**Hand-over after the site visit: self-driving delivery van**

The buyer is an integrator. It fits its own driving software and sensors to vans for one customer, a walled factory town that moves parcels and totes between yards. It wants a cabless electric delivery van, 20 a year. Its own fitters will maintain them and change electronics often.

**Load**
- 1,000 kg payload and at least 4 m³, with lashing points good for 4 kN each.
- Floor no higher than 850 mm.
- Loading from either side through a clear opening of at least 750 x 1,000 mm.
- Footways are narrow: an open door may stand out 100 mm at most. It may press with no more than 200 N while its gap exceeds 5 mm.

**Site**
- Gate 2.3 m wide and 3.0 m high; parking bays 4.8 m long; a bridge that takes 3,000 kg gross.
- Kerb turning radius under 6.5 m.
- 35 km/h on the level, and a start fully laden on a short 15% ramp.
- 50 km a charge; full again within 6 h from the site's GB/T 20234.2 posts, 32 A single phase.
- Outdoors all year, rain included, and parked in the sun at 40 °C with the computer running.

**Safety**
- Losing one supply must leave steering and brakes.
- Losing all power must stop the van.

**Buyer's sensors (given)**
- One lidar, 103 mm across and 87 high, with a view all round over the roof.
- Four lidars, 103 across and 72 high, low at nose, tail and both flanks.
- Each lidar has a central M6 thread and two 4 mm pins, 89 mm apart.
- Ten 30 mm cameras.

**Money**
Aim for €90,000 a van without the sensor kit, and no more than €50,000 for all body tooling.

**Us**
We are a special-vehicle builder with general metalworking, plastics, woodworking and paint shops. Regional suppliers cast, forge, mould, laminate, extrude and print for us, and we buy vehicle components from catalogues.

The designer's answer:

**Load, ramp and gate**

I start from the gross mass. I budget 1,600 kg empty, so 2,600 kg laden, which leaves 400 kg in hand on the bridge. On the 15% ramp the van needs 2,600 x 9.81 x 0.148 = 3.8 kN, plus about 0.3 kN of rolling drag. On a tyre radius of 327 mm that is 1,340 N m at the rear wheels.

Hub motors would free the floor, but they need two inverters and a suspension of our own design. At 20 vans a year I buy a complete rigid axle with a 12:1 gearbox and a 36 kW motor. It gives 1,770 N m peak, and 4,000 rpm at the motor is 41 km/h. Its continuous 660 N m holds only about a 7% slope, so the ramp must stay short. The price is a heavy unsprung axle on leaf springs.

For the supply, 48 V would mean 750 A at 36 kW. At 96 V it is 375 A, which ordinary contactors and cables carry, but it brings insulation, orange cable and a service disconnect. Three 32 V, 270 Ah modules make 25.9 kWh. At an assumed 0.35 kWh/km, 50 km takes 17.5 kWh. The charger gives 68 A, so a full charge takes about 4 h.

The structure could be one welded body shell or a ladder frame with a light body. A shell saves height, but every change of the buyer's electronics would cut into structure. I choose two S355 rails, 120 x 60 x 4, with the pack slung just below them. If the whole 2,600 kg is spread over the 2,500 mm wheelbase, each rail sees 12.75 kN x 2.5 m / 8 = 4.0 kN m. At a section weakened by a rivet-nut hole the modulus is about 36,000 mm³, so the stress is 111 MPa, or about 220 in a 2 g bump, against 355. With the payload bunched at mid-wheelbase it is 153, or about 310 in the bump.

The floor height follows from the axle. Its tube rises 80 mm on full bump and needs a squeezed buffer above it, which puts the rails' underside at 526. Rail 120, bearer 60, sleeper 6, joist 40 and plywood 18 bring the floor to 770.

Above the frame stands a cage of 40 x 40 x 3 aluminium tube, held by eight M12 bolts and, at the nose, four M8. I keep lashing loads out of it: each ring is bolted through the floor to a steel post on a frame outrigger. 4 kN at 120 mm from the rail is 480 N m, about 33 MPa in the 60 x 60 x 4 tube.

**Turning in the yard**

Wishbones in front leave room for the wheels to turn. A rack travel of ±70 turns the outer wheel about 27°, so that wheel runs on a radius of 2,500 / sin 27° = 5.5 m, or 5.6 at the tyre's outer side. Scrubbing a stationary tyre under 6 kN takes roughly 300 N m. At full lock the inner wheel's lever shrinks to about 68 mm and the outer's is 143, so the rack needs 4.4 + 2.1 = 6.5 kN. The bought rack peaks at 8 kN but is rated for 5, so turning the wheels at a standstill is for short moves only. Only toe is adjustable; camber and caster come from the welding jig, which saves parts but makes that jig critical.

**Doors that don't swing**

A hinged door wide enough for this opening stands far out over the footway. A roller shutter stays flush but takes headroom and seals poorly. I use a sliding plug door on each flank. An actuator pushes it out 60 mm, then a motor slides it back 900. The door's rail stops reach 42 mm inside its skin, so 60 leaves about 14 mm over the 4 mm skin behind the doorway. Over the rear arch's flare, the door's bottom tube clears by only about 6. The slid door still covers part of the opening, and about 850 x 1,120 stays clear.

A door weighs about 20 kg, so the ramp pulls it with 29 N; the drive gives 100 N and is limited to 150. Drawing in, the actuator is held to 100 N until the last 4 mm, where it needs up to 400 N to press the seal. Pushing out, it could give up to 500 N against the 200 allowed, so past the first 4 mm it must stop and draw back at 150 N; the model's controls don't have that limit yet. Worm and screw lock themselves, and two motor bolts hold each door shut.

**A skin for twenty vans**

Hand-laminated panels would be stiffer, but every van would carry the hours of laying up more than twenty of them. Injection moulds for panels this size would swallow the tooling budget many times over. I vacuum-form 4 mm ASA over simple plugs. Each panel must then leave its plug in one direction, so the bumper is split in three and the roof corners are parted from the wings. The skins are bonded with elastic adhesive to the cage and to folded sheet decks. They carry the sensors and displays fixed to them but none of the frame's load, and they flex more than laminate would; I accept that.

Small housings with undercuts, such as lidar brackets, lamp bowls and the roof pod's drum, are sintered in PA12 without tools. Frame and cage parts are sawn, laser-cut, folded or bent, again with jigs rather than dies.

**Sensors and a hot nose**

The roof lidar stands on a mast that reaches the cage's front hoop through two posts, so the thin roof doesn't shake it. Its top is at 2,668. The low lidars stand on printed supports outside the skin, and those at the flanks set the overall width.

The computer gives off 300 W in a closed nose. If the skin passes about 25 W/K, that alone would warm the bay by 12 K on a 40 °C day, besides the sun and the other units. I buy a liquid-cooled computer and put it first in one series loop with inverter and motor, so it gets the coldest coolant. I estimate 55 to 59 °C for the bay's air, to be proved by a soak test. Sealed lead-acid batteries are usually good to about 50, so the three in this bay need a cooler place or a type rated for the heat.

**When power fails**

Steering has two motor windings and the brake actuator two supply inputs. One of each hangs on the converter's 24 V rail, the other on a reserve pair of batteries with its own fuse box. On one winding the van could pull away with its wheels short of the angle commanded, so when either rail is lost the controller must have the van steered to a stop and give no torque until that rail is back. This isn't in the model yet. The rack and the brake actuator themselves remain single. So does the 12 V rail that feeds the computer: without it the van brakes, but gets no steering commands. A converter on the reserve pair must also feed the computer, its sensors and the controller, through diodes, until the van has steered to a stop; its size and the pair's fuses are to be worked out. A spring applies the rear parking brake, and a magnet holds it off, so a dead van brakes.

Front brake hoses meet the knuckles near the kingpin, where steering moves them least. Motor cables and coolant hoses hang in loops to the axle. Power and signal leads run along the rails, and each door motor's lead loops from the carrier to the harness.

**Building and reaching it**

The frame is welded and painted, then takes suspension, axle, brakes and power units. The closed battery goes in from below on eight M12 bolts. The cage comes down whole, followed by the bulkheads, the roof pod, floor, doors and most of the skins. The nose hatch opens to fuses, fluids and headlamps. Each bulkhead half comes off with five screws for the batteries and electronics behind it, and the charger drops out from below.

**Check against the brief**

- Payload 1,000 kg: met by calculation in the drive and, for static load, in the rails; fatigue at the rails' welds and nut holes is to be worked out; floor and springs are to be load-tested. Gross mass: 2,600 kg, met on the mass estimate; weigh the first van.
- Volume: 2.45 x 1.44 x 1.30 m, less wheel boxes and rounded shoulders, about 4.5 m³. Met.
- Lashing 4 kN: met in the outrigger; pull-test one ring.
- Floor 770 and opening 850 x 1,120: met.
- Open door stands out 60: met. Force: limited to 150 N sliding and 100 N drawing in until the last 4 mm, but not shown: the door's momentum at 150 mm/s comes on top and is to be worked out, and the 150 N limit for pushing out must be added. Whether the actuator's full force in the first 4 mm frees a frozen seal is to be tested.
- Width 2,086 over the side lidar brackets, height 2,668, length 4,363: met.
- Kerb radius 5.6 m: met.
- 41 km/h and a laden start on 15%: met, the ramp for short climbs only.
- 50 km: to be tested. Charge in about 4 h: met.
- Rain: to be tested at seams, door seals and pod. 40 °C in the sun: missed by the lead-acid batteries on my estimate; the rest is to be tested.
- One supply lost: either 24 V rail leaves the brakes, but steering on the move isn't shown until the rack force in a bend is worked out; missed at a standstill, where one winding gives about 4 kN of the 6.5 needed, so the stop and torque block must be added, and the buyer asked whether a van that waits for its lost rail will do or a stronger rack is needed; the force at walking pace is to be tested; missed for the 12 V rail, which leaves brakes but no steering commands. All power lost: the spring puts the rear brakes on; stopping distance and hold on the ramp are to be tested.
- Five lidars on their given mounts and ten cameras: met. View all round: met, as nothing else rises above the roof lidar's foot at 2,581.
- €90,000 and €50,000: not costed; both sums are to be worked out from suppliers' prices before release. The bought axle, the formed skins and the printed housings serve them.

To the buyer: the model that follows doesn't yet have the computer's second feed. That holds up its release: without it, a van that loses its 12 V rail in a bend brakes but can't be steered. The stop and torque block for a lost 24 V rail, the doors' 150 N limit for pushing out, and a cooler place or heat-rated type for the lead-acid batteries must also come before release. Please tell us whether a van that waits for its lost rail will do, or whether you need a stronger rack.

design.py (build123d, millimetres) builds the pieces and their assembly, and ends with product, the parts list, where each made piece names the folder of its shop programs. Its other words: bodies: what moves as one, the first standing still; joins: how the copies of a body hold; joints: a tree, each at 0 in the pose drawn; stops: copies that meet at the end of a range; loops: pins that close a linkage; couples: gears, screws, belts and cables; rolls: how it runs on the floor; springs: their two ends; cables: drawn only; order: each copy with the way it comes from, and how far; show: about six seconds of the product at work; along: threaded on before the wire is fixed; carries: the load of its use; yearly: how many are made in a year; spec: the ratings, loads, sizes and flows of such a product; drives: what moves each axis; tools: tool points with their payload. Part 1 of 7:

FILE: design.py
"""Cabless electric delivery van. The nose points to -y, the van's left is +x, the origin lies on the road under the front axle."""
import math
from collections import namedtuple
from functools import cache

from build123d import *


X, Y, Z = Vector(1, 0, 0), Vector(0, 1, 0), Vector(0, 0, 1)
SIDES = (1, -1)  # left, right
ON = (Align.CENTER, Align.CENTER, Align.MIN)
UNDER = (Align.CENTER, Align.CENTER, Align.MAX)

# ---- Main sizes
TRACK, WHEELBASE = 1600, 2500
TYRE_R, TYRE_W = 327, 195
ROOF_Z, TAIL_Y, HALF_WIDTH = 2130, 3150, 905

SKIN, SEAM, BOND = 4, 3, 0.15  # the elastic bond is 1 to 2 thick and a bead of it fills each seam but those of doors and hatch; drawn thin, with the seams open
WAIST_Z, LEAN = 1010, 4.5  # the flank is upright below the waist and leans in above it
NOSE_ROWS = [(150, -935), (700, -935), (1030, -922), (1200, -862), (1320, -805), (1860, -660), (2200, -570)]  # z, y of the centre line
CREASE_ROWS = [(150, 400), (900, 350), (1200, 380), (1850, 545), (2200, 620)]  # z, x of the crease
CREASE_SLOPES = [(150, 0.16), (900, 0.16), (1200, 0.24), (1850, 0.34), (2200, 0.34)]  # z, how steeply the cheek falls back from it
CORNER_ROWS = [(150, 340), (1050, 330), (1350, 240), (1850, 190), (2200, 180)]  # z, width of the round corner
NOSE_R, CORNER_LONG, TAIL_CORNER_R = 3500, 1.3, 230
SHOULDER_WIDE, BROW_LONG, SHOULDER_HIGH = 200, 440, 230
TAPER_Y, TAPER = 2080, 0.11  # the upper flanks draw in toward the tail
TAIL_LEAN = 5
CHIN_ROWS = [(0, 427), (180, 427), (545, 358), (800, 262), (1000, 255)]  # x, z of the crease under which the skin tucks in
CHIN_SLOPE, HEM_Z = 0.6, 200
ARCH_R, ARCH_Z, FLARE, FLARE_WIDE = 390, 370, 34, 120
RECESS_TOP, RECESS_FOOT, RECESS_DEEP, PLATE_HALF = (369, 728), (535, 359), 26, 372  # the bumper's trapezoid and the number plate's seat
SEAT_DIP = (210, 80, 20)  # under the lidar shelf: half width, run, drop
DIMPLE_FROM, DIMPLE_TO, DIMPLE_DEEP = (650, 532), (790, 600), 4
DOOR_Y, DOOR_Z = (950, 2050), (745, 1985)
SCOOP_HALF, SCOOP_Z, SCOOP_DEEP = 420, (1180, 1805), 14  # the door's blind window
WING_Y, SILL_Y, ROOF_SEAM_Y, TAIL_SEAM_X, TAIL_SEAM_Z = -110, 1930, 1950, 810, 800
LAMP = [(443, 1008), (718, 1116), (720, 815), (712, 752), (569, 664), (420, 894)]  # x, z
LIGHT_RING = [(630, 1004), (480, 929), (466, 900), (514, 808), (624, 884)]
POCKET = [(385, 462), (458, 462), (490, 398), (385, 412)]
SLOT_TOP, SLOT_FOOT, SLOT_MID_Z = (284, 1852), (249, 1770), 1754
SLOT_EYE = [(-36, 1838), (36, 1838), (46, 1772), (-46, 1772)]
RING_WIDE, RING_LAP, BOWL_IN = 11, 5, 3  # the ring's outer edge laps the mask, and the rest is lit from behind
LAMP_RIBS = [(662, 1084, 2), (662, 828, 60), (526, 751, 2), (561, 697, 2), (705, 780, 80), (705, 1101, 2)]
RIB_GROOVE, RIB_HIGH, RIB_WEB, RIB_SLANT = [(672, 1120), (672, 820, 65), (500, 722), (500, 676), (696, 789, 75), (696, 1120)], 6, 2, 20
BAND_XS, BAND_ZS = (255, 400), (1030, 872)  # its seams; its top and bottom, behind the white panels
BAND_SONAR, POCKET_SONAR, SONAR_HOLE, SONAR_Z = (324, 915), (426, 434), 19, 470
HATCH_FOOT, HATCH_TOP, HATCH_SEAL = (357, LAMP[0][1]), (384, 1215), (14, 3, 1)  # x, z; the seal's lap to each side of the seam, its thickness and its bead's squeeze
HATCH_TAB, HATCH_TAB_WIDE, HATCH_STRIKER = (265, 1115), 130, (40, 24, 36)  # x, z of the tab that carries a bolt; the striker's width, foot and leg
MAGNET, MAGNET_GAP, MAGNET_YS, KEEPER, KEEPER_X = (20, 5), 0.25, (-14, 14), (30, 56, 3), -10
SEAM_STRIP = (380, 44, 3)  # bonded behind the flanks' straight seams; curved seams are backed with tape
DISPLAY_Y, DISPLAY_Z, DISPLAY_LAP = (-40, 790), (1195, 1842), 18
STOP_BUTTON, TAIL_LAMP, CHARGE_INLET, TAIL_BRACKET_Z = (480, 1150), (490, 900), (-460, 700), 975  # x, z on the tail
CROWN_FOOT, CROWN_TOP = (813, 40, 905, 1988), (697, 150, 660, 2300)  # half width, front, back, height
CROWN_PEAK, CROWN_NOTCH, CROWN_R = (300, 2332), (235, 2302), 30

# ---- Sensors and their housings
POD_Y, POD_R, POD_BASE_R, POD_HIGH, POD_DOME, POD_WALL = 426, 283, 236, 200, 44, 4
POD_SEAL, POD_SPACER, POD_PLATE = 6, (8.4, 16, 8), 10  # the spacers take the bolts' force and leave the foam seal 4 thick
POD_Z = CROWN_NOTCH[1] - SKIN + POD_SPACER[2]
POD_FRONT, POD_SIDE, POD_EYE_Z, POD_PITCH = 262, 279, 122, 60  # the windows' faces from the axis, their height and spacing
WIDE_PANE, NARROW_PANE, PANE = (196, 112), (58, 116), 3
POD_CAMERA_R, POD_SCREW = 190, (36, 68)  # a screw in each of the four scoops beside the wide windows: its angle and height
POD_SCREW_ANGLES = [a + s * POD_SCREW[0] for s in SIDES for a in (0, 180)]
POD_CAMERAS = [(0, -58, 145), (0, 58, 110), *((a, 0, POD_EYE_Z) for a in range(POD_PITCH, 360, POD_PITCH))]  # angle, offset, height
POD_BOLTS = [(x, y) for x in (-150, 150) for y in (-50, 50)]
MAST_D, MAST_WALL, MAST_HIGH, SEAT_SCREW_R, SEAT_HIGH, SEAT_BORE = 80, 5, 224, 66, 31, 15
LIDAR_D, LIDAR_HIGH, TOP_LIDAR_HIGH, LIDAR_PIN_X, LIDAR_CAP, TOP_LIDAR_CAP = 103, 72, 87, 44.5, 18, 26
SHELF_Y, SHELF_R, SHELF_HALF, SHELF_Z = -1075, 135, 188, (690, 742, 886)
NOSE_LIDAR_Y = -992
BRACKET_Y, BRACKET_Z, BRACKET_OUT, BRACKET_HIGH, BRACKET_SEAT = 545, 866, 138, 160, 76
EAR_Y, EAR_Z, EAR_OUT = 215, 2084, 85
EAR_ROOT, EAR_TIP = ((0, 370), (0, 200)), ((195, 300), (42, 190))  # along the van and up the crown's side
EAR_SEAT, EAR_DOWN, EAR_AHEAD, EAR_CABLE = (165, 140, 26), 25, 25, (245, 112, 18)  # the side camera's seat, and how it looks down at the road and ahead
ANTENNA_X, ANTENNA_Y = 567, 430
PRINT_WALL, LIDAR_CABLE_Y, LARGE_WASHER, DRIVER_HOLE = 4, 17, (6.4, 18, 1.6), 20
LAMP_AT, SLOT_CAMERA_AT, POCKET_FLOOR_Y = Vector(548, -752, 897), Vector(0, -610, 1805), -838
AIM_SCREWS, AIM_SPRING, BOWL_DRAIN = [(0, 52), (-64, -36), (64, -36)], (7.5, 10, 14), (517, 820, 4)  # the top screw sets the beam's height, 0.65 degrees a turn
LAMP_COVER, LAMP_FINS, LAMP_FIN = (148, 124, 6), range(-48, 49, 12), (2.5, 100, 45)  # the headlamp's back shuts the bowl, and its fins stand outside
BOWL_WINDOW, BOWL_COLLAR, LAMP_GASKET = (84, 62, 12), 6, (12, 12)  # the foam gasket's width and thickness; it is fitted 8 thick
BOWL_BACK, INSERT, INSERT_BOSS = LAMP_AT - Y * AIM_SPRING[2], (6, 7, 12), (16, 22)
CAMERA_PIN, CAMERA_PIN_Y = (3, 3.2), 11  # the pin and its hole

# ---- Frame
RIVET_NUTS, CLINCH_HOLE = {6: (9, 12, 13), 10: (13, 16, 18)}, 8.7  # by thread: hole, head, length as set
CRUSH_TUBE, CRUSH_HOLE = (20, 3.5), 20.25  # diameter, wall
RAIL, CROSS, SQUARE = (60, 120, 4), (60, 60, 4), (40, 40, 3)  # tubes: width, height, wall
RAIL_X, RAIL_LOW, RAIL_LONG = 400, 526, 3760
RAIL_TOP, RAIL_IN = RAIL_LOW + RAIL[1], RAIL_X - RAIL[0] / 2
END_PLATE, END_BOLTS = (150, 130, 8), [(x, z) for x in (-55, 55) for z in (-50, 50)]
END_Z, TAIL_IN = RAIL_TOP - END_PLATE[1] / 2, TAIL_Y - SKIN - BOND
RAIL_REAR = TAIL_IN - CROSS[0] - 2 * END_PLATE[2]
RAIL_ENDS = ((RAIL_REAR - RAIL_LONG, -1), (RAIL_REAR, 1))  # y, and the way outward
CRUSH_CAN, CAN_LONG, ABSORBER = (60, 40, 2), 90, (660, 50, 50)  # the foam takes a parking knock; the cans then fold at about 65 kN each, a seventh of what a rail bears
BEAM_YS = [y + way * (2 * END_PLATE[2] + can + CROSS[0] / 2) for (y, way), can in zip(RAIL_ENDS, (CAN_LONG, 0))]
BEAM_TOP, DECK_FRONT, BUMPER_CARRIER_BACK = END_Z + CROSS[1] / 2, -680, -712
CROSS_YS, CROSS_Z = (-560, -260, 260, 2100, 2340), RAIL_LOW + CROSS[1] / 2
BEARER_YS, BEARER_LONG, BEARER_Z, BODY_BOLT_X = (450, 1250, 2030, 2970), 1770, RAIL_TOP + CROSS[1] / 2, 680
CRADLE_Y, CRADLE_T, CRADLE_LOW, TIE_X, TIE_Y, TIE_LONG = 150, 12, 208, 250, -110, 620
TRAY_T, TRAY_SCREW_YS = 3, (-260, 0, 240)
TRAY_Z, TRAY_FRONT, TRAY_RISE, TRAY_BEND_R = CRADLE_LOW - SQUARE[1] - TRAY_T, TIE_Y - TIE_LONG / 2 - 15, 20, 6
STAY_UP, STAY_FOOT = 143, (30, 48)  # how far up the undertray's slope the stays' screws sit
DECK_T, POWER_TRAY_Y, CHARGER_TRAY_Y = 4, 1830, 2860
DECK_Z = RAIL_TOP + DECK_T
HOSE_HOLE, HOSE_PITCH = (-320, -330), 22  # where the computer's coolant hoses pass the deck, apart from the leads
DECK_HOLES, DECK_HOLE_D = [(320, 345), (-320, 345), (-220, -330), (200, -470), HOSE_HOLE], 60  # cable and hose ways, packed with sealing compound once the harness is in
FLAP_XS, FLAP_T = (640, 800), 2
LINER_IN, LINER_TOP, LINER_FRONT, LINER_BEND_R, LINER_RIB, LINER_HOLE = 460, 785, -411, 6, 25, 9
ARCH_PATH = [*((BEARER_YS[0] - (CROSS[0] + FLAP_T) / 2, z) for z in (302, LINER_TOP + FLAP_T / 2)), (-302, LINER_TOP + FLAP_T / 2), *((LINER_FRONT + FLAP_T / 2, z) for z in (678, 307))]  # y, z of the liner's middle
LINER_GAP, EDGE_SEAL, SEAL_LIP = 8, (16, 12), (3, 4, 1)  # to the skin; the seal's width and thickness; its lip's length, thickness and squeeze
LINER_BRACKET, BRACKET_LONG, BRACKET_SCREW_X, SHIELD_SCREW_X, SHIELD_SCREW_YS = (50, 50, 6), 420, 150, 477, (-250, -110, 110, 250)
SHIELD_AT, SHIELD_HALF = Vector(LINER_IN - LINER_BEND_R - 2 * FLAP_T - 1, 0, DECK_Z + 5), 415
LUG_T, EYE_WIDE, SLEEVE_LONG, SLEEVE_D, SLEEVE_BORE, WASHER = 8, 60, 61, 20, 12.5, (13, 24, 2.5)
LUG_OFF, LUG_OUT = (SLEEVE_LONG + LUG_T) / 2, SLEEVE_LONG / 2 + LUG_T

# ---- Front suspension and steering
KINGPIN_X, KINGPIN_LEAN, CASTER, WHEEL_TRAVEL = 725, 10, 3, 70
LOWER_BALL, UPPER_BALL = (Vector(KINGPIN_X + (TYRE_R - z) * math.tan(math.radians(KINGPIN_LEAN)), (z - TYRE_R) * math.tan(math.radians(CASTER)), z) for z in (240, 450))
LOWER_T, UPPER_T, TONGUE_TOP = 20, 12, 2
LOWER_PIVOT, UPPER_PIVOT = Vector(330, 0, LOWER_BALL.Z + TONGUE_TOP + LOWER_T / 2), Vector(440, 0, UPPER_BALL.Z + TONGUE_TOP + UPPER_T / 2)
PIVOT_TUBE, PIVOT_D = (55, 5, 284), 35  # diameter, wall, length; the shaft
PIVOT_BOLT, PIVOT_HOLE, PIVOT_TAP = 20, 20.5, (38, 46)  # class 10.9, which clamps the shaft between bare faces; the depths of thread and hole
BUSH_LONG, BUSH_OVERSIZE, BUSH_PLAY = 80, 0.4, 0.1  # the bushes are sold 0.6 over their shafts, and the press fit closes them to this play
# A ball joint: its ball, neck and cup; how far the cup's mouth and the lug lie under the ball's centre; the taper's large end; the lug; the stud's thread; the tongue's bolts, class 10.9
BallJoint = namedtuple("BallJoint", "ball_r neck cup_r mouth seat cone lug thread bolts")
LOWER_JOINT = BallJoint(21, 22, 27, 14, 28, 24, 25, 20, [(x, y) for x in (-52, -102) for y in (-24, 24)])
UPPER_JOINT = TIE_JOINT = BallJoint(16, 16, 22, 10, 26, 18, 15, 14, [(-44, -30), (-44, 30)])
STUD_TAPER = 1 / 8
STRUT_FOOT, STRUT_TOP, STRUT_STROKE, SPRING_SEAT = Vector(580, 0, 292), Vector(515, 0, 700), (-52.7, 42.7), 94
STRUT_PISTON, BUFFER = 180, (60, 63)  # the buffer ends the bump travel, 10 before the piston would
SPRING_WIRE, SPRING_D, SPRING_COILS, SPRING_FITTED, SPRING_FREE = 18, 112, 9, 270, 316
STRUT_CAP = SPRING_SEAT + SPRING_FITTED
UPRIGHT_X, UPRIGHT_T, WHEEL_FACE_X, CALIPER_LUG = 772, 12, 845, 12
HUB_BOLTS, CALIPER_BOLTS = [(y, z) for y in (-35, 35) for z in (-35, 35)], [(-60, -54), (-60, 54)]
STUDS = [(114.3 / 2 * math.sin(k * math.tau / 5), 114.3 / 2 * math.cos(k * math.tau / 5)) for k in range(5)]  # 5 x 114.3, M12 x 1.5
RACK_AT, RACK_HALF, RACK_TRAVEL, RACK_BOLTS = Vector(0, 110, 392), 372, 70, [(x, z) for x in (-210, 210) for z in (-42, 42)]
TIE_BALL = Vector(661, 140, 384)  # lower than the rack, which keeps the toe steady; its nut clears the lower arm at full lock and droop
ARM_ROOT = (54, 140)  # y of the ends of the steering arm's weld, which is bevelled from both sides
ARM_GUSSET = (-42, 75, 15)  # the gusset under the arm: y of its front end, its reach from the upright, its thickness
PINION_AT, PINION_R, WORM_AT, WORM_RATIO = Vector(110, -22.2, 0), 8, Vector(110, -72.4, 62), 20  # from the rack's middle

# ---- Rear axle
AXLE_AT, AXLE_D, AXLE_TRAVEL, AXLE_ROLL = Vector(0, WHEELBASE, TYRE_R), 75, 80, 4
CLUSTER_Y, MOTOR_Y, FIRST_STAGE, SECOND_STAGE = -115, -200, 3, 4
MOTOR_FACE_X, MOTOR_BOLTS = 92, [(y, z) for y in (-82, 82) for z in (-82, 82)]
LEAF_X, LEAF_T, LEAF_SEAT, LEAF_EYE_Z, SHACKLE_LONG, U_BOLT_X, CLAMP_T = 525, 9, 45, 520, 90, 37.1, 12
SHACKLE_BUSH_D, STOP_SQUEEZE = 30, 30  # at full bump the stops are squeezed so far, and the dampers have 20 left
LEAF_HALF, LEAF_TOP, U_BOLT_Y = WHEELBASE - BEARER_YS[2], LEAF_SEAT + 3 * LEAF_T, AXLE_D / 2 + 7
DAMPER_FOOT, DAMPER_TOP, DAMPER_STROKE = Vector(430, 2590, 240), Vector(230, 2590, CROSS_Z), (-85, 69.7)
BAR_D, BAR_AT, BAR_ARM_X, BAR_BEND_R, BAR_BOLT_Y = 20, Vector(0, 2185, RAIL_LOW - 17), 575, 40, 38
LINK_FOOT = AXLE_AT + (600 + SLEEVE_LONG / 2, -75, 0)
DAMPER_BEAM_Y = DAMPER_TOP.Y + (SLEEVE_LONG + CROSS[0]) / 2

# ---- Cage, floor and doors
SLEEPER = (50, 6)
CAGE_LOW = RAIL_TOP + CROSS[1] + SLEEPER[1]
CAGE_TOP, FLOOR_LOW, HALF_TUBE = ROOF_Z - SKIN - BOND, CAGE_LOW + SQUARE[1], SQUARE[0] / 2
SIDE_RAIL_X, JOIST_XS, BOW_X = HALF_WIDTH - SKIN - BOND - HALF_TUBE, (-600, -300, 0, 300, 600), 300
HOOP_YS, HOOP_R, WAIST_R, FRONT_HOOP_IN = (BEARER_YS[0], *DOOR_Y), 230, 1000, 60
CAGE_FRONT = HOOP_YS[0] - HALF_TUBE
NOSE_BOW_Y, MID_DECK_Z, TOP_DECK_Z, FORMER_Z, FORMER_T, LINER_X = -540, 1234, 1850, 1300, 3, 730
FOOT_BOLT_Y, SILL_POST_YS, POD_POST_X = 48, (760, 1080, 1800), 105
FLOOR_T, FLOOR_HALF, FLOOR_FRONT, FLOOR_LONG = 18, 857, 474, 798  # a bead of sealant closes the gaps round the floor
FLOOR_SCREW_YS, TAIL_SCREW_Y, TAIL_GAP, TAIL_NOTCH_X = (-330, 330), 3010, 3, 200
LEDGER_X, LEDGER_SCREW_X = SIDE_RAIL_X - SQUARE[0], FLOOR_HALF - 20
LASHING_X, LASHING_Y, LASHING_CLIP = 550, 200, 3  # from a board's middle; the ring's clip
OUTRIGGER_LONG, LASHING_POST, LASHING_TAP, LASHING_SPACER = 220, 30, (22, 28), (10.5, 22, 25)  # the rings are bolted to the frame, through the floor; the depths of thread and hole
LINER_T, LINER_HIGH = 12, 1058
WHEEL_BOX_LONG, WHEEL_BOX_TOP, WHEEL_BOX_X = 2 * (WHEELBASE - HOOP_YS[2] - HALF_TUBE), 940, (JOIST_XS[-1] + HALF_TUBE, SIDE_RAIL_X + HALF_TUBE)
HOLD_END = WHEELBASE + WHEEL_BOX_LONG / 2
REAR_POST_Y, REAR_SCREW_ZS, POST_TIE = HOLD_END + LINER_T + HALF_TUBE, (-190, 190), (120, 60, 5)
FRONT_LINER_HIGH, LATCH_NOTCH = 1130, (80, 60)
ROOF_LINER = (1170, 930)
HOOP_SCREWS, HEADER_SCREW_XS, POST_SCREW_Z = [(SIDE_RAIL_X - FRONT_HOOP_IN, 860), (SIDE_RAIL_X - FRONT_HOOP_IN - 31, 1400)], (560, 60), 860
HEADER_Z = TOP_DECK_Z - HALF_TUBE
BULKHEAD_SCREWS, BULKHEAD_POST_LONG = [*HOOP_SCREWS, *((x, HEADER_Z) for x in HEADER_SCREW_XS), (BOW_X, POST_SCREW_Z)], HEADER_Z - HALF_TUBE - FLOOR_LOW
DOOR_TUBE, DOOR_HALF, DOOR_RAILS, DOOR_GUIDES, LATCH_UP = (40, 20, 5), 496, (85, 858), (200, 740), 330  # heights up the leaning flank, from the waist
DOOR_OUT, DOOR_TRAVEL, GUIDE_IN, GUIDE_PLATE = 60, 900, 125, (162, 120, 10)
SHIM, DOOR_LUG_T = (30, 40, 2), 12  # shims of 0.5 to 4 under each screw of the guides and latches set the door in its opening
DOOR_FOOT_Z, DOOR_RIB_XS = 810, (-480, -160, 160, 480)  # the bottom tube presses the sill seal
CARRIAGE_LONG, CARRIAGE_HIGH, RAIL_HIGH, RAIL_SEAT, RAIL_PITCH = 77.5, 30, 17.5, 9, 60  # profile rail guide, size 20
CARRIER, CARRIAGE_SCREWS = (80, 125, 7), [(u, v) for u in (-18, 18) for v in (-16, 16)]
RAIL_SCREWS, GUIDE_SCREWS = [s * (1.5 + 2 * k) * RAIL_PITCH for s in SIDES for k in range(4)], (-RAIL_PITCH / 2, RAIL_PITCH / 2)
CANT_RAIL, STRIKER_T, STRIKER_SLOT, STRIKER_IN, LATCH_THROW = (0, 918, -28), 5, (18, 12), 56.2, 14
LATCH_REACH, LATCH_CONE, LATCH_TIP_D = 60, 6, 3  # the bolt's coned tip finds the striker and draws the panel onto its seal
ACTUATOR_SHUT, ACTUATOR_IN, ACTUATOR_EYE_T, ACTUATOR_SPACER = 165, 64, 6, (6.4, 12, 12)  # the actuator's length with the door shut; its outer eye
DOOR_RACK, DOOR_RACK_SEAT, DOOR_PINION_R, DOOR_PINION_X, DOOR_PINION_HOLE = (18, 20), 13, 12, 444, 30  # module 2, 12 teeth; the rack's height to its pitch line, and its width
DOOR_MOTOR_FOOT, DOOR_MOTOR_SCREWS = (66, 76, 5), [(u, v) for u in (-27, 27) for v in (-30, 30)]
STILE_X, DOOR_RACK_UP = DOOR_HALF - DOOR_TUBE[0] / 2, DOOR_PINION_R + DOOR_RACK[0] / 2
SEAL, SEAL_SQUEEZE = (12, 15), 3

# ---- Battery and bought boxes
PACK_Y, PACK_LONG, PACK_HALF, PACK_DEEP, PACK_T, PACK_PLATE, PACK_LID, PACK_GASKET = 880, 1100, 304, 244, 4, 10, 3, 4
PACK_RIM = RAIL_LOW - PACK_LID - WASHER[2]  # washers in the foam gasket take the bolts' force and limit its squeeze
PACK_FLOOR, PACK_END = PACK_RIM - PACK_DEEP + PACK_T, PACK_Y + PACK_LONG / 2 - 12
PACK_BOLT_X, PACK_BOLT_YS, PACK_ANGLE = 341, (-480, -160, 160, 480), (50, 50, 5)
GUARD_T, GUARD_GAP, GUARD_BOLT_YS = 2, 12, (-450, 0, 450)
LID_SCREW_YS, LID_SPACER = (-530, -320, 0, 320, 530), (6.4, 12, WASHER[2])  # the pack is shut and leak-tested before it is hung
RAIL_NUT_YS = (BAR_AT.Y - BAR_BOLT_Y, BAR_AT.Y + BAR_BOLT_Y, WHEELBASE, *(PACK_Y + y for y in GUARD_BOLT_YS))  # the stabiliser's saddle, the bump stop, the guard
GEAR_Y, GEAR_Z = PACK_Y + 370, PACK_FLOOR + PACK_PLATE
MODULE, MODULE_XS, MODULE_Y, MODULE_BOLTS = (180, 740, 215), (-190, 0, 190), PACK_Y - 150, [(x, y) for x in (-60, 60) for y in (-350, 350)]
SHELF_AT, SHELF_SIZE, ISOLATORS = Vector(0, 30, DECK_Z + 30), (700, 500), [(x, y) for x in (-320, 320) for y in (-210, 170)]
RACK_TOP, FOOT_T, BOARD_LIFT, COVER_LIFT = SHELF_AT.Z + DECK_T, 6, 10, 50
BOARD, BOARD_AT, BOARD_HOLES = (120, 80, 1.6), Vector(215, 140, RACK_TOP + BOARD_LIFT), [(x, y) for x in (-55, 55) for y in (-35, 35)]
BOARD_PLUGS = {"inputs": (-50, -21), "stop": (-50, -5), "outputs": (-50, 11), "supply": (-50, 24.5), "computer": (50, -21), "steering": (50, -7), "traction": (50, 7), "body": (50, 21)}
COVER_SOCKETS = dict(zip(BOARD_PLUGS, [(s * x, y) for s in (-1, 1) for x, y in ((42, -20), (14, -20), (14, 20), (42, 20))]))
CASE, CASE_HIGH, CASE_GASKET, COVER_T, COVER_Z = (150, 100, 5), 59, 4, 4, BOARD[2] + COVER_LIFT  # the spacers leave the foam gasket 2.6 thick
RADIATOR_AT, RADIATOR_BOLT_X = Vector(0, CROSS_YS[0] - CROSS[0] / 2, CROSS_Z), 200
PARK_TRAVEL, PARK_Z = 30, 38
SERVICE_Z, SERVICE_YS, PAN_SIDE, PAN_END = 880, (-750, -450), 60, 25  # the shelf behind the hatch; the flanges of it and of the batteries' shelves
BACKUP_SHELVES, BACKUP_SHELF_HALF, BACKUP_XS, BACKUP_FUSE_X = [Vector(s * (BOW_X + SIDE_RAIL_X - FRONT_HOOP_IN) / 2, 275, 850) for s in SIDES], 140, (-66, 131), -197  # over the front wheels, just ahead of the bulkhead's halves
SIDE_LOADS = ("hatch bolt", "headlamp", "nose sensors", "display", "front bolt", "rear bolt", "door actuator", "door motor", "side sensors", "tail sensors", "tail lamp")
PANEL_SOCKETS = ", ".join([*("right " + load for load in SIDE_LOADS), "battery +, battery -, 24 V, 12 V, return, winding 1, reserve, standby, Charger, Brake actuator, Parking actuator, Battery manager, inlet",
                           "Computer, Network switch, Router, Position receiver, Radio stop receiver, Stop relay, Coolant pump, fan, Horn, supply, outputs, inputs, body", *("left " + load for load in SIDE_LOADS)])
# Each box: what carries it, where, its top's direction, its size and its sockets, one for each lead
BOXES = {
    "Inverter": ("Power tray", (215, POWER_TRAY_Y, RAIL_LOW), Z, (230, 260, 80), "pack bus, brake bus, -, +, stop, charger bus"),
    "Fuse box": ("Power tray", (0, POWER_TRAY_Y, RAIL_LOW), Z, (160, 260, 70), "pack -, pack +, -, +, converter, charger -, charger +"),
    "Converter": ("Power tray", (-220, POWER_TRAY_Y, RAIL_LOW), Z, (190, 260, 70), "24 V, 12 V, return, input"),
    "Parking actuator": ("Power tray", (0, POWER_TRAY_Y - 25, RAIL_LOW - DECK_T), -Z, (210, 170, 70), "supply, stop"),
    "Charger": ("Charger tray", (-150, CHARGER_TRAY_Y, RAIL_LOW - DECK_T), -Z, (340, 196, 100), "-, +, 12 V, bus, pilot, mains"),  # it hangs under its tray, and comes out from below
    "Brake actuator": ("Nose deck", (0, -380, DECK_Z), Z, (320, 130, 140), "brake bus, supply 1, supply 2, stop, controller, left front, right front, left rear, right rear"),
    "Coolant tank": ("Service shelf", (-190, -650, SERVICE_Z), Z, (100, 130, 150), ""),
    "Brake fluid tank": ("Service shelf", (190, -670, SERVICE_Z), Z, (70, 90, 110), ""),
    "Coolant pump": ("Nose deck", (-205, -445, RAIL_TOP), -Z, (80, 110, 80), "inlet, supply, outlet"),
    "Horn": ("Nose deck", (560, -560, RAIL_TOP), -Z, (80, 70, 60), "supply"),
    "Fuse panel": ("Service shelf", (0, -600, SERVICE_Z), Z, (200, 220, 60), PANEL_SOCKETS),
    "Reserve fuse box": ("Battery shelf-1", BACKUP_SHELVES[0] + X * BACKUP_FUSE_X, Z, (60, 160, 50), "Brake actuator, charge, pair +, pair -, winding 2"),
    "Battery fuse": ("Battery shelf-2", BACKUP_SHELVES[1] + X * BACKUP_FUSE_X, Z, (60, 160, 50), "out, in"),
    "Computer": ("Rack shelf", (-150, 100, RACK_TOP), Z, (280, 260, 130), ", ".join(["supply, network, right display, controller, left display", *(f"camera {k}" for k in range(10, 0, -1))])),
    "Network switch": ("Rack shelf", (-200, -135, RACK_TOP), Z, (110, 120, 45), ", ".join(["supply", *(f"lidar {k}" for k in range(1, 6)), "Router, Position receiver, Computer"])),
    "Router": ("Rack shelf", (-65, -135, RACK_TOP), Z, (110, 110, 35), "supply, network"),
    "Position receiver": ("Rack shelf", (70, -135, RACK_TOP), Z, (110, 120, 55), "supply, network, left antenna, right antenna"),
    "Radio stop receiver": ("Rack shelf", (205, -135, RACK_TOP), Z, (100, 110, 45), "supply, stop"),
    "Stop relay": ("Rack shelf", (64, 150, RACK_TOP), Z, (110, 120, 45), "supply, Minus contactor, Plus contactor, right button, Brake actuator, Parking actuator, Inverter, left button, radio, controller"),
    "Battery manager": ("Switchgear plate", (-220, GEAR_Y, GEAR_Z), Z, (110, 170, 35), "module 1, module 2, module 3, supply, bus, Minus contactor, Precharge resistor, Plus contactor"),
    "Minus contactor": ("Switchgear plate", (-95, GEAR_Y, GEAR_Z), Z, (65, 80, 75), "coil, stop, in, out"),
    "Precharge resistor": ("Switchgear plate", (0, GEAR_Y, GEAR_Z), Z, (35, 80, 25), "in, coil, out"),
    "Plus contactor": ("Switchgear plate", (95, GEAR_Y, GEAR_Z), Z, (65, 80, 75), "coil, stop, in, out"),
    "Standby converter": ("Switchgear plate", (161, GEAR_Y, GEAR_Z), Z, (55, 120, 40), "-, +, output"),
    "Main fuse": ("Switchgear plate", (220, GEAR_Y, GEAR_Z), Z, (50, 120, 50), "in, out"),
    "Service disconnect": ("Battery rear wall", (220, PACK_END, 400), Y, (70, 90, 60), ""),
}
SOCKET, SOCKET_PITCH = (26, 20, 12), (32, 26)
FAN_COOLED, BOX_FAN, BOX_FAN_X = ("Charger",), (92, 25), 80
COUPLING, COUPLING_YS, COLD_PLATE_Z, CHANNEL_TURN_X = (10, 22, 40), {"inlet": 40, "outlet": -40}, 100, 110  # the computer's hose couplings, DN10: bore, diameter, length
TANKS, FILLER_CAP = ("Coolant tank", "Brake fluid tank"), (48, 15)
EARTH_LUG, MOTOR_EARTH = (28, 8, 1.5), Vector(-125, -27, 138)  # a ring terminal's length, barrel and tongue; the thread in the motor's terminal box
GLAND_XS, GLAND_Z = (-95, 0, 95, -190), 440
BACKUP, STRAP_SCREW_Y, PAD_T, PAD_SQUEEZE = (166, 175, 125), 118, 10, 3
BACKUPS = [shelf + X * x for shelf in BACKUP_SHELVES for x in BACKUP_XS][:3]  # the 24 V pair, and the 12 V battery
STRAP_HIGH = BACKUP[2] + PAD_T - PAD_SQUEEZE


# ======== The body's surface
def sin(degrees):
    return math.sin(math.radians(degrees))


def cos(degrees):
    return math.cos(math.radians(degrees))


def tan(degrees):
    return math.tan(math.radians(degrees))


def flip(point, side=-1):
    """A point or direction of the left side, taken to the side named."""
    x, y, z = point
    return Vector(side * x, y, z)


def knee(t, half):
    """0 before the knee and t after it, rounded over half to each side."""
    return 0 if t <= -half else t if t >= half else (t + half) ** 2 / (4 * half)


def ramp(t, wide, half):
    """A bevel that rises from 0 to 1 over wide, with both its edges rounded."""
    return (knee(t, half) - knee(t - wide, half)) / wide


def through(rows, t, half=60):
    """Straight lines through rows, with rounded knees."""
    value, slope = rows[0][1], 0
    for k, ((t0, v0), (t1, v1)) in enumerate(zip(rows, rows[1:])):
        rate = (v1 - v0) / (t1 - t0)
        value, slope = value + (rate - slope) * (knee(t - t0, half) if k else t - t0), rate
    return value


def blend(a, b, ra, rb):
    """Distance outside two faces that an elliptic fillet joins."""
    u, v = 1 + a / ra, 1 + b / rb
    if u <= 0 or v <= 0:
        return a if u > v else b
    q = math.hypot(u, v)
    return (q - 1) * q / math.hypot(u / ra, v / rb)


def relief(x, y, z):
    """How far flares, chin, recesses and dimples stand out of the plain body."""
    if z > SCOOP_Z[0] - 50:
        edge = blend(abs(y - sum(DOOR_Y) / 2) - SCOOP_HALF, max(SCOOP_Z[0] - z, z - SCOOP_Z[1]), 130, 130)
        return -SCOOP_DEEP * ramp(-edge, 50, 24)
    from_arch = math.hypot(min(abs(y), abs(y - WHEELBASE)), max(z - ARCH_Z, 0)) - ARCH_R
    chin = through(CHIN_ROWS, x, 30)
    out = FLARE * ramp(FLARE_WIDE + 20 - from_arch, FLARE_WIDE, 35) * (0.35 + 0.65 * ramp(z - HEM_Z, 400, 100)) - CHIN_SLOPE * knee(chin - z, 12 + 25 * ramp(x - 600, 200, 50))
    if y < -ARCH_R:
        (x0, z0), (x1, z1) = RECESS_TOP, RECESS_FOOT
        slant = ((x0 - x) * (z0 - z1) + (z0 - z) * (x1 - x0)) / math.hypot(x1 - x0, z0 - z1)
        seat = ramp(PLATE_HALF + 10 - x, 24, 10) * ramp(z0 - 18 - SEAT_DIP[2] * ramp(SEAT_DIP[0] - x, SEAT_DIP[1], 12) - z, 34, 10)
        out -= RECESS_DEEP * ramp(slant + 6, 30, 12) * ramp(z0 + 22 - z, 30, 12) * ramp(z - chin + 40, 45, 12) * (1 - 0.7 * seat)
        t = (x - DIMPLE_FROM[0]) / (DIMPLE_TO[0] - DIMPLE_FROM[0])
        out -= DIMPLE_DEEP * math.exp(-((z - DIMPLE_FROM[1] - t * t * (DIMPLE_TO[1] - DIMPLE_FROM[1])) / 26) ** 2 - (2 * t - 1) ** 4)
    return out


def outside(x, y, z):
    """About how far a point lies outside the body."""
    x, rise = abs(x), knee(z - WAIST_Z, 20)
    nose = through(NOSE_ROWS, z) + x * x / (2 * NOSE_R) + through(CREASE_SLOPES, z) * knee(x - through(CREASE_ROWS, z), 22) - y if y < 600 else -2000
    flank = x - HALF_WIDTH + rise * tan(LEAN) + TAPER * knee(y - TAPER_Y - 150, 150) * rise / 900
    if y < 600:
        corner = through(CORNER_ROWS, z)
        walls = blend(nose, flank, CORNER_LONG * corner, corner)
        if z > ROOF_Z - SHOULDER_HIGH:  # the brow reaches in further than the corner's radius
            walls += (flank + knee(nose - flank, 120) - walls) * ramp(-walls - 70, 70, 35)
    else:
        walls = blend(y - TAIL_Y + knee(z - WAIST_Z, 40) * tan(TAIL_LEAN), flank, TAIL_CORNER_R, TAIL_CORNER_R)
    return blend(walls - relief(x, y, z), z - ROOF_Z, SHOULDER_WIDE + (BROW_LONG - SHOULDER_WIDE) * ramp(-y - 100, 450, 150), SHOULDER_HIGH)


def reach(start, way, t=0.0):
    """How far along a ray the body's surface lies."""
    (x, y, z), (i, j, k) = start, way
    rate, gap = 1, outside(x + t * i, y + t * j, z + t * k)
    for _ in range(60):
        if abs(gap) < 1e-5:
            break
        step = max(-80, min(80, -gap / rate))
        t, last = t + step, gap
        gap = outside(x + t * i, y + t * j, z + t * k)
        rate = max((gap - last) / step, 0.1)
    return t


def spot(start, way):
    return Vector(start) + way * reach(start, way)


def front(x, z):
    return spot((x, -450, z), -Y)


def back(x, z):
    return spot((x, TAIL_Y - 300, z), Y)


def flank(y, z):
    return spot((600, y, z), X)


def top(x, y):
    return spot((x, y, 1900), Z)


def normal(point):
    return Vector(*(outside(*(point + d * 0.1)) - outside(*(point - d * 0.1)) for d in (X, Y, Z))).normalized()


def seam(a, b):
    """Points of the line on the body from a to b."""
    way, count = normal(a) + normal(b), max(3, round((b - a).length / 45))
    way = Vector(*(0 if abs(d) < 0.01 and abs(w) < max(map(abs, way)) else w for w, d in zip(way, b - a))).normalized()
    return [spot(a + (b - a) * (k / count), way) for k in range(count + 1)]


def arch(y, start, end):
    """The wheel arch round the axle at y, between two angles from straight ahead."""
    return [flank(y - ARCH_R * cos(a), ARCH_Z + ARCH_R * sin(a)) for a in (start + (end - start) * k / 10 for k in range(11))]


def both(half):
    """The whole loop of a symmetric panel from its left half."""
    return half + [[flip(p) for p in item[::-1]] if isinstance(item, list) else flip(item) for item in half[::-1]]


def grown(points, by):
    """A polygon with each side moved outward."""
    ring, out = [Vector(p) for p in points], []
    by *= -1 if sum(a.cross(b).Z for a, b in zip(ring, ring[1:] + ring[:1])) > 0 else 1
    for a, p, b in zip(ring[-1:] + ring, ring, ring[1:] + ring[:1]):
        u, v = Z.cross(p - a).normalized(), Z.cross(b - p).normalized()
        out.append(tuple(p + (u + v) * (by / (1 + u.dot(v))))[:2])
    return out


def runs(loop):
    """A loop of corners and curves, as rows of points from corner to corner."""
    items, out = [item if isinstance(item, list) else [item] for item in loop], []
    for item, after in zip(items, items[1:] + items[:1]):
        out += [item] * (len(item) > 1) + [seam(item[-1], after[0])]
    return out


def trim_line(plane, loop, inset=SEAM / 2, window=False, corner=9):
    """A loop on the body as seen along the plane's normal, drawn in by inset; corners that a cutter turns in are round."""
    rows = [[Vector(*tuple(plane.to_local_coords(p - normal(p) * SKIN))[:2]) for p in run] for run in runs(loop)]
    if sum(a.cross(b).Z for row in rows for a, b in zip(row, row[1:])) < 0:
        rows = [row[::-1] for row in rows[::-1]]
    moved = grown([p for row in rows for p in row[:-1]], -inset)
    edges, k = [], 0
    for row in rows:
        edges.append(Edge.make_spline((moved + moved[:1])[k:k + len(row)]))
        k += len(row) - 1
    backs = []
    for a, b in zip(edges[-1:] + edges, edges):
        turn = math.degrees(math.atan2((a % 1).cross(b % 0).Z, (a % 1).dot(b % 0))) * (1 if window else -1)
        backs.append(min(max(corner * tan(turn / 2) / cos(turn / 2), 5), 0.47 * a.length, 0.47 * b.length) if turn > 8 else 0)
    edges = [e.trim(b0 / e.length, 1 - b1 / e.length) if b0 or b1 else e for e, b0, b1 in zip(edges, backs, backs[1:] + backs[:1])]
    rounds = [Edge.make_bezier(a @ 1, a @ 1 + (a % 1) * (0.62 * d), b @ 0 - (b % 0) * (0.62 * d), b @ 0) for a, b, d in zip(edges[-1:] + edges, edges, backs) if d]
    return Face(Wire(edges + rounds))


def pull_plane(loop, pull):
    """A panel's own frame: its middle, with Z the way it leaves its tool."""
    points, pull = [p for run in runs(loop) for p in run], Vector(pull).normalized()
    return Plane(tuple(round(v) for v in sum(points, Vector()) / len(points)), X if pull.Z > 0.8 else Z.cross(pull), pull)


def surfaces(plane, loop, step, depths, margin=30, eye=800):
    """The body's surface round a loop, at each depth under the outside: lofts through sections that lie step apart."""
    seen = [(p.X * eye / (p.Z + eye), p.Y * eye / (p.Z + eye)) for run in runs(loop) for p in map(plane.to_local_coords, run)]
    spans = [(min(values) - margin, max(values) + margin) for values in zip(*seen)]
    us, vs = ([step * k for k in range(math.floor(a / step) - 1, math.ceil(b / step) + 2)] for a, b in spans)
    start, axes, grid, t = tuple(plane.origin - plane.z_dir * eye), list(zip(plane.x_dir, plane.y_dir, plane.z_dir)), [], eye
    for v in vs:
        grid.append([])
        for u in us:
            far = math.hypot(u, v, eye)
            t = reach(start, [(u * i + v * j + eye * k) / far for i, j, k in axes], t)
            grid[-1].append(Vector(u * t / far, v * t / far, eye * t / far - eye))
    rows = [[(p, (right - left).cross(up - down).normalized()) for left, p, right, down, up in zip(row, row[1:], row[2:], below[1:], above[1:])] for below, row, above in zip(grid, grid[1:], grid[2:])]
    return [Shell.make_loft([Wire([Edge.make_spline([p - n * depth for p, n in row], parameters=list(range(len(row))))]) for row in rows]).face() for depth in depths]


def sheet_between(outer, inner):
    solid = Solid(Shell([outer, inner, *(Face.make_surface_from_curves(a, b) for a, b in zip(outer.edges(), inner.edges()))]))
    return solid.fix()


# ======== Panels
def crown_y(z, end):
    """Where the crown's front (1) or back (2) lies at that height."""
    return CROWN_FOOT[end] + (CROWN_TOP[end] - CROWN_FOOT[end]) * (z - CROWN_FOOT[3]) / (CROWN_TOP[3] - CROWN_FOOT[3])


def sonar_spots():
    """Where an ultrasonic sensor looks through the left side of the skin: the band's end, the side panel, the sill, and two in the rear bumper."""
    return [front(*BAND_SONAR), flank(620, SONAR_Z), flank((DOOR_Y[0] + SILL_Y) / 2, SONAR_Z), back(600, SONAR_Z), back(200, SONAR_Z)]

@cache
def panels():
    """Each formed panel of the middle or the left side: its loop, pull, step between sections, depth under the outside and windows."""
    band_top, lamp_top, lamp_side, lamp_low, lamp_tip, band_foot = (front(*p) for p in LAMP)
    hatch_foot, hatch_top, chin_top, chin_foot = front(*HATCH_FOOT), front(*HATCH_TOP), front(552, 359), front(507, 297)
    screen_foot = [hatch_top, front(480, 1220), front(570, 1232), front(670, 1254), front(725, 1274), front(762, 1296)]
    screen_top = [front(768, 1823), front(740, 1829), front(695, 1836), front(620, 1845), front(527, SLOT_TOP[1])]
    brow_y, eave = crown_y(ROOF_Z - SKIN, 1) - 2, DOOR_Z[1]
    brow_side = [screen_top[-1], front(544, 1925), front(562, 1995), top(580, -430), top(594, -340), top(605, -240), top(612, -130), top(616, -20), top(618, brow_y)]
    shoulder = lambda end, gap: [flank(crown_y(z - SKIN, end) + gap, z) for z in (2122, 2100, 2065, 2025, eave)]
    bumper_top = [lamp_side, front(765, 815), front(805, 795), front(838, 745), flank(-430, 680), flank(-375, 630), arch(0, 35, 0)[0]]
    slot = [front(*SLOT_TOP), [front(x, SLOT_MID_Z + (SLOT_FOOT[1] - SLOT_MID_Z) * (x / SLOT_FOOT[0]) ** 2) for x in (SLOT_FOOT[0] * k / 3 for k in range(3, -4, -1))], flip(front(*SLOT_TOP))]
    wing_angle, pillar_top = math.degrees(math.acos(-WING_Y / ARCH_R)), flank(WING_Y, screen_top[0].Z)
    tail_top, tail_waist, tail_foot = back(668, eave), back(TAIL_SEAM_X, TAIL_SEAM_Z), back(TAIL_SEAM_X - 10, 270)
    roof_y = crown_y(ROOF_Z - SKIN, 2) + 3
    door = [flank(y, z) for y, z in ((DOOR_Y[0], DOOR_Z[0]), (DOOR_Y[1], DOOR_Z[0]), (DOOR_Y[1], eave), (DOOR_Y[0], eave))]
    display = [flank(*p) for p in grown([(DISPLAY_Y[i], DISPLAY_Z[k]) for i, k in ((0, 0), (1, 0), (1, 1), (0, 1))], -DISPLAY_LAP)]
    sunk, sonars = SKIN + BOND, [(p, SONAR_HOLE) for p in sonar_spots()]
    lens = [front(*p) for p in grown(LIGHT_RING, -RING_LAP)]
    return {
        "bumper centre": (both([band_foot, lamp_tip, chin_top, chin_foot, front(380, 313)]), -Y, 12, 0, [*([front(s * x, z) for x, z in POCKET] for s in SIDES), (front(0, 820), 24)]),
        "bumper corner": ([lamp_tip, lamp_low, bumper_top[:-1], arch(0, 35, 0), [flank(-ARCH_R, 280), flank(-405, 235), flank(-450, 208)], front(688, 210), chin_foot, chin_top], (1, -0.9, -0.15), 17, 0, []),
        "wing": ([hatch_foot, screen_foot, screen_top[0], pillar_top, arch(0, wing_angle, 35), bumper_top[-2::-1], lamp_top, band_top], (0.7, -0.6, 0.16), 22, 0, []),
        "roof corner": ([screen_top[:-1], brow_side, shoulder(1, -2), flank(WING_Y, eave), pillar_top], (0.7, -0.35, 0.6), 18, 0, []),
        "hatch": (both([hatch_top, hatch_foot]), (0, -1, 0.3), 20, 0, []),
        "screen": (both([screen_top[:0:-1] + [front(764, 1824)], front(768, 1814), screen_foot[::-1]]) + [slot[2], slot[1][::-1], slot[0]], (0, -1, 0.31), 20, 0, []),
        "brow": (both([brow_side[::-1], slot[0]]), (0, -0.6, 1), 24, 0, []),
        "side": ([flank(WING_Y, eave), door[3], flank(DOOR_Y[0], HEM_Z), flank(ARCH_R, HEM_Z), arch(0, 180, wing_angle)], (1, -0.04, 0.06), 28, 0, [display, (flank(BRACKET_Y, BRACKET_Z - 60), 24), sonars[1]]),
        "door": (door, X, 22, 0, []),
        "sill": ([door[0], flank(SILL_Y, DOOR_Z[0]), flank(SILL_Y, HEM_Z), flank(DOOR_Y[0], HEM_Z)], X, 28, 0, [sonars[2]]),
        "quarter": ([flank(DOOR_Y[1], DOOR_Z[0] - 2), door[2], flank(2800, eave), tail_top, tail_waist, tail_foot, flank(WHEELBASE + ARCH_R, 240), arch(WHEELBASE, 180, 0), flank(WHEELBASE - ARCH_R, HEM_Z), flank(SILL_Y, HEM_Z), flank(SILL_Y, DOOR_Z[0] - 2)], (1, 0.12, 0.07), 28, 0, []),
        "roof": (both([top(600, roof_y), shoulder(2, 3), flank(ROOF_SEAM_Y, eave), top(600, ROOF_SEAM_Y)]), Z, 35, 0, []),
        "rear roof": (both([top(600, ROOF_SEAM_Y), flank(ROOF_SEAM_Y, eave), flank(2800, eave), tail_top]), Z, 35, 0, []),
        "tail": (both([tail_top, tail_waist]), (0, cos(TAIL_LEAN), sin(TAIL_LEAN)), 26, 0, [*((back(s * x, z), 22.4) for x, z in (STOP_BUTTON, TAIL_LAMP) for s in SIDES), (back(0, TAIL_BRACKET_Z - 60), 24)]),
        "rear bumper": (both([tail_waist, tail_foot, back(500, 310)]), Y, 22, 0, [(back(*CHARGE_INLET), 60), *((flip(p, s), d) for p, d in sonars[3:] for s in SIDES)]),
        "band": (both([front(BAND_XS[0], z) for z in BAND_ZS]), -Y, 25, sunk, []),
        "band end": ([front(BAND_XS[i], BAND_ZS[k]) for i, k in ((0, 0), (1, 0), (1, 1), (0, 1))], normal(sonars[0][0]), 15, sunk, sonars[:1]),
        "lamp mask": ([front(*p) for p in ((400, 1030), (440, 1030), (735, 1146), (738, 815), (728, 738), (562, 636), (400, 872))], (0.5, -1, 0), 22, sunk, [lens]),
        "lamp lens": (lens, normal(front(LAMP_AT.X, LAMP_AT.Z)), 22, sunk, []),
        "slot window": (both([front(315, 1872), front(262, 1738)]), (0, -1, 0.28), 25, sunk, [[front(*p) for p in grown(SLOT_EYE, -2)]]),
    }


@cache
def panel_plane(name):
    return pull_plane(*panels()[name][:2])


def mirrored(plane, side):
    """Where the piece of that side lies, if the left one lies on plane and the right one is its mirror image about its own YZ."""
    return Plane(flip(plane.origin, side), flip(plane.x_dir, side) * side, flip(plane.z_dir, side)).location


def panel_at(name, side=1):
    return mirrored(panel_plane(name), side)


@cache
def panel_faces(name):
    loop, _, step, depth, _ = panels()[name]
    return surfaces(panel_plane(name), loop, step, (depth, depth + SKIN))


@cache
def panel_outline(name):
    loop, *_, windows = panels()[name]
    plane = panel_plane(name)
    return Face(trim_line(plane, loop, window=name == "lamp lens").outer_wire(),
                [trim_line(plane, w, 0, window=True).outer_wire() if isinstance(w, list) else Wire.make_circle(w[1] / 2, Plane(tuple(plane.to_local_coords(w[0]))[:2])) for w in windows])


@cache
def panel(name, side=1):
    """A formed sheet, trimmed along its pull."""
    if side < 0:
        return other_hand(panel(name))
    formed, outline = sheet_between(*panel_faces(name)), panel_outline(name)
    with BuildPart() as part:
        add(formed)
        extrude(Pos(Z=-600) * outline, 1200, dir=Z, mode=Mode.INTERSECT)
    return part.part


def other_hand(left):
    with BuildPart() as part:
        add(left.mirror(Plane.YZ))
    return part.part


def make_bumper_centre():
    return panel("bumper centre")  # the bumper is formed in three


def make_bumper_corner_left():
    return panel("bumper corner")


def make_bumper_corner_right():
    return panel("bumper corner", -1)


def make_wing_left():
    return panel("wing")


def make_wing_right():
    return panel("wing", -1)


def make_roof_corner_left():
    return panel("roof corner")  # parted from the wing


def make_roof_corner_right():
    return panel("roof corner", -1)


def make_nose_hatch_panel():
    return panel("hatch")


def make_nose_panel():
    return panel("screen")


def make_brow_panel():
    return panel("brow")


def make_side_panel_left():
    return panel("side")


def make_side_panel_right():
    return panel("side", -1)


def make_door_skin():
    return panel("door")


def make_sill_panel():
    return panel("sill")


def make_quarter_panel_left():
    return panel("quarter")


def make_quarter_panel_right():
    return panel("quarter", -1)


def make_roof_panel():
    return panel("roof")


def make_rear_roof_panel():
    return panel("rear roof")


def make_tail_panel():
    return panel("tail")


def make_rear_bumper():
    return panel("rear bumper")


def make_black_band():
    return panel("band")


def make_band_end_left():
    return panel("band end")


def make_band_end_right():
    return panel("band end", -1)


def make_lamp_lens_left():
    return panel("lamp lens")


def make_lamp_lens_right():
    return panel("lamp lens", -1)


def make_lamp_mask_left():
    return panel("lamp mask")


def make_lamp_mask_right():
    return panel("lamp mask", -1)


def make_slot_window():
    return panel("slot window")


def make_seam_strip():
    return plate(oblong(*SEAM_STRIP[:2], 4), SEAM_STRIP[2], 0)


# ======== Crown, pod and sensor housings
def outline(points, radius=0):
    """A polygon as a sketch; a third number at a point is that corner's own radius."""
    if sum(a[0] * b[1] - a[1] * b[0] for a, b in zip(points, points[1:] + points[:1])) < 0:
        points = points[::-1]
    with BuildSketch() as sketch:
        Polygon(*[p[:2] for p in points], align=None)
        for p in points:
            if r := p[2] if len(p) > 2 else radius:
                fillet(sketch.vertices().sort_by_distance((p[0], p[1], 0))[0], r)
    return sketch.sketch


def symmetric(half):
    return half + [(-p[0], *p[1:]) for p in half[::-1]]


def rod(d, start, end):
    """A cylinder between two points."""
    start, end = Vector(start), Vector(end)
    return Solid.make_cylinder(d / 2, (end - start).length, Plane(start, z_dir=end - start))


def block(xs, ys, zs):
    """A box between two values on each axis."""
    return Solid.make_box(*(abs(b - a) for a, b in (xs, ys, zs)), Plane((min(xs), min(ys), min(zs))))


def built(bodies, cuts=()):
    """Bodies joined, less cuts."""
    with BuildPart() as part:
        for body in bodies:
            add(body)
        if cuts:
            add(list(cuts), mode=Mode.SUBTRACT)
    return part.part


def at(point, z=Z, x=None):
    """A place: where a piece's origin lies and where its Z and X point."""
    z = Vector(z).normalized()
    x = Vector(x) if x is not None else Y if abs(z.X) > 0.7 else X
    return Plane(point, x - z * x.dot(z), z).location


def crown_x(z):
    return crown_y(z, 0)


def crown_body(under, below=0):
    """The crown's shape, so far under its outside, and run on so far below its rim."""
    low = CROWN_FOOT[3] - 80
    half = [(crown_x(low), low, 0), (CROWN_TOP[0], CROWN_TOP[3], 1.4 * CROWN_R), CROWN_PEAK, CROWN_NOTCH]
    profile = outline(symmetric(half), 2 * CROWN_R)
    profile = offset(profile, -under) if under else profile
    with BuildPart() as part:
        extrude(Plane.XZ * profile, 1200, both=True)
        for end, way in ((1, 1), (2, -1)):
            inward = Vector(0, CROWN_TOP[3] - CROWN_FOOT[3], CROWN_FOOT[end] - CROWN_TOP[end]).normalized() * way
            split(bisect_by=Plane(Vector(0, CROWN_FOOT[end], CROWN_FOOT[3]) + inward * under, z_dir=inward))
        split(bisect_by=Plane.XY.offset(CROWN_FOOT[3] - below))
        ends = [f for f in part.faces().filter_by(GeomType.PLANE) if abs(f.normal_at().Y) > 0.5]
        fillet([e for f in ends for e in f.edges() if e.center().Z > CROWN_FOOT[3] + 1], CROWN_R - under)
    return part.part


def antenna_at(side):
    slope = Vector(CROWN_TOP[0] - CROWN_PEAK[0], 0, CROWN_TOP[3] - CROWN_PEAK[1])
    return at(flip(Vector(CROWN_PEAK[0], ANTENNA_Y, CROWN_PEAK[1]) + slope * ((ANTENNA_X - CROWN_PEAK[0]) / slope.X), side), flip(slope.cross(Y), side))


def ear_plane():
    """The crown's left side, with X along the van."""
    out = Vector(CROWN_TOP[3] - CROWN_FOOT[3], 0, CROWN_FOOT[0] - CROWN_TOP[0]).normalized()
    return Plane(Vector(crown_x(EAR_Z), EAR_Y, EAR_Z) + out * BOND, Y, out)


def ear_seat():
    """The side camera's place in its housing; its horizon is level."""
    look = Vector(cos(EAR_DOWN) * cos(EAR_AHEAD), -cos(EAR_DOWN) * sin(EAR_AHEAD), -sin(EAR_DOWN))
    return ear_plane().location.inverse() * at(ear_plane().from_local_coords(EAR_SEAT), look, Z.cross(look))


def ear_holes():
    """The ways through the crown for the camera's screw and its cable."""
    seat = Plane(ear_seat())
    u, v, _ = seat.origin - seat.z_dir * ((seat.origin.Z + SKIN / 2) / seat.z_dir.Z)
    return [(round(u), round(v), 25), EAR_CABLE]


def crown_holes():
    """Mouth, direction and size of the holes for the pod's bolts and for cables."""
    return [*((Vector(x, POD_Y + y, CROWN_NOTCH[1]), -Z, POD_SPACER[1] + 2) for x, y in POD_BOLTS),
            *((Vector(x, POD_Y, CROWN_NOTCH[1]), -Z, 25) for x in (-SEAT_SCREW_R, 0, SEAT_SCREW_R)),
            *((flip(ear_plane().from_local_coords((u, v, -BOND)), s), flip(-ear_plane().z_dir, s), d) for s in SIDES for u, v, d in ear_holes()),
            *((antenna_at(s).position, -Plane(antenna_at(s)).z_dir, 17) for s in SIDES)]


def make_crown():
    outer, room = crown_body(0), crown_body(SKIN, 10)
    with BuildPart() as part:
        add(outer)
        add(room, mode=Mode.SUBTRACT)
        add([rod(d, mouth - way, mouth + way * 2 * SKIN) for mouth, way, d in crown_holes()], mode=Mode.SUBTRACT)
    return part.part


def pod_body(under):
    """A quarter of the pod's drum with its flats and faceted scoops, so far under its outside."""
    rim = POD_HIGH - 2 * BOND + under
    polar = lambda r, a, z: Vector(r * sin(a), -r * cos(a), z)
    scoops = [[Vector(112, -290, z) for z in (36, 198)] + [polar(300, 51, z) for z in (34, 196)] + [Vector(x, y, 104) for x, y in ((112, -196), (128, -184))],
              [polar(310, a, z) for a in (69, 111) for z in (32, 198)] + [Vector(222, y, 104) for y in (-12, 12)]]
    with BuildPart() as part:
        revolve(Plane.XZ * outline([(0, POD_PLATE + under), (POD_BASE_R + 12 - under, POD_PLATE + under), (POD_R - under, 30 + under / 2), (POD_R - under, rim), (0, rim)]), Axis.Z)
        for a, r in ((0, POD_FRONT), (POD_PITCH, POD_SIDE)):
            split(bisect_by=Plane(polar(r - 1.5 * under, a, 0), z_dir=polar(-1, a, 0)))
        for corners in scoops:
            scoop = ConvexPolyhedron(corners, mode=Mode.PRIVATE).solid()
            add(scoop.offset_3d([], under, kind=Kind.INTERSECTION) if under else scoop, mode=Mode.SUBTRACT)
        add(block((-under, 300), (-300, under), (0, 300)), mode=Mode.INTERSECT)
    return part.part


def pod_face(angle, r, z=POD_EYE_Z):
    """An upright plane that looks out of the pod, at that angle from straight ahead."""
    return Plane((r * sin(angle), -r * cos(angle), z), (cos(angle), sin(angle), 0), (sin(angle), -cos(angle), 0))


@cache
def make_pod_quarter_left():
    outer, room = pod_body(0), pod_body(POD_WALL)  # the drum is printed in quarters
    seat = pod_face(POD_SCREW[0], POD_CAMERA_R, POD_SCREW[1])
    with BuildPart() as part:
        add(outer)
        add(room, mode=Mode.SUBTRACT)
        Cylinder(POD_BASE_R - 24, 2 * (POD_PLATE + POD_WALL + 1), mode=Mode.SUBTRACT)
        add(outer & seat * rod(20, (0, 0, 0), Z * 100))
        with Locations(seat.offset(100)):
            CounterBoreHole(3.5, 6, 100 - POD_PLATE)
        for angle, r, (wide, high) in ((0, POD_FRONT, WIDE_PANE), (POD_PITCH, POD_SIDE, NARROW_PANE)):
            for grow, deep in ((1, PANE), (-10, 12)):  # the pane's rebate, then the opening
                with BuildSketch(pod_face(angle, r)):
                    RectangleRounded(wide + grow, high + grow, 8 + grow / 2)
                extrude(amount=-deep, mode=Mode.SUBTRACT)
    return part.part


def make_pod_quarter_right():
    return other_hand(make_pod_quarter_left())


def pod_dome(under, past=0):
    """What lies under the lid's outside, by that depth."""
    rise, run = POD_DOME, POD_R - 95
    r = (rise ** 2 + run ** 2) / (2 * rise)
    edge = (POD_R + past, POD_DOME - r + math.sqrt((r - under) ** 2 - (run + past) ** 2))
    with BuildPart() as part:
        with BuildSketch(Plane.XZ):
            with BuildLine():
                Polyline(edge, (edge[0] + 3, -50 - under), (0, -50 - under), (0, POD_DOME - under), (95, POD_DOME - under))
                TangentArc((95, POD_DOME - under), edge, tangent=(1, 0))
            make_face()
        revolve(axis=Axis.Z)
    return part.part


def make_pod_lid():
    outer, room = pod_dome(0, 5), pod_dome(SKIN, 10)
    with BuildPart() as part:
        add(outer)
        add(room, mode=Mode.SUBTRACT)
        split(bisect_by=Plane.XY)
        with Locations((0, LIDAR_CABLE_Y)):
            Hole(10)
        with PolarLocations(SEAT_SCREW_R, 4):
            Hole(4.5)
    return part.part


def pane(size, holes=()):
    with BuildPart() as part:
        with BuildSketch():
            RectangleRounded(*size, 8)
            for x, y, d in holes:
                with Locations((x, y)):
                    Circle(d / 2, mode=Mode.SUBTRACT)
        extrude(amount=PANE)
    return part.part


def make_pod_wide_window():
    return pane(WIDE_PANE)
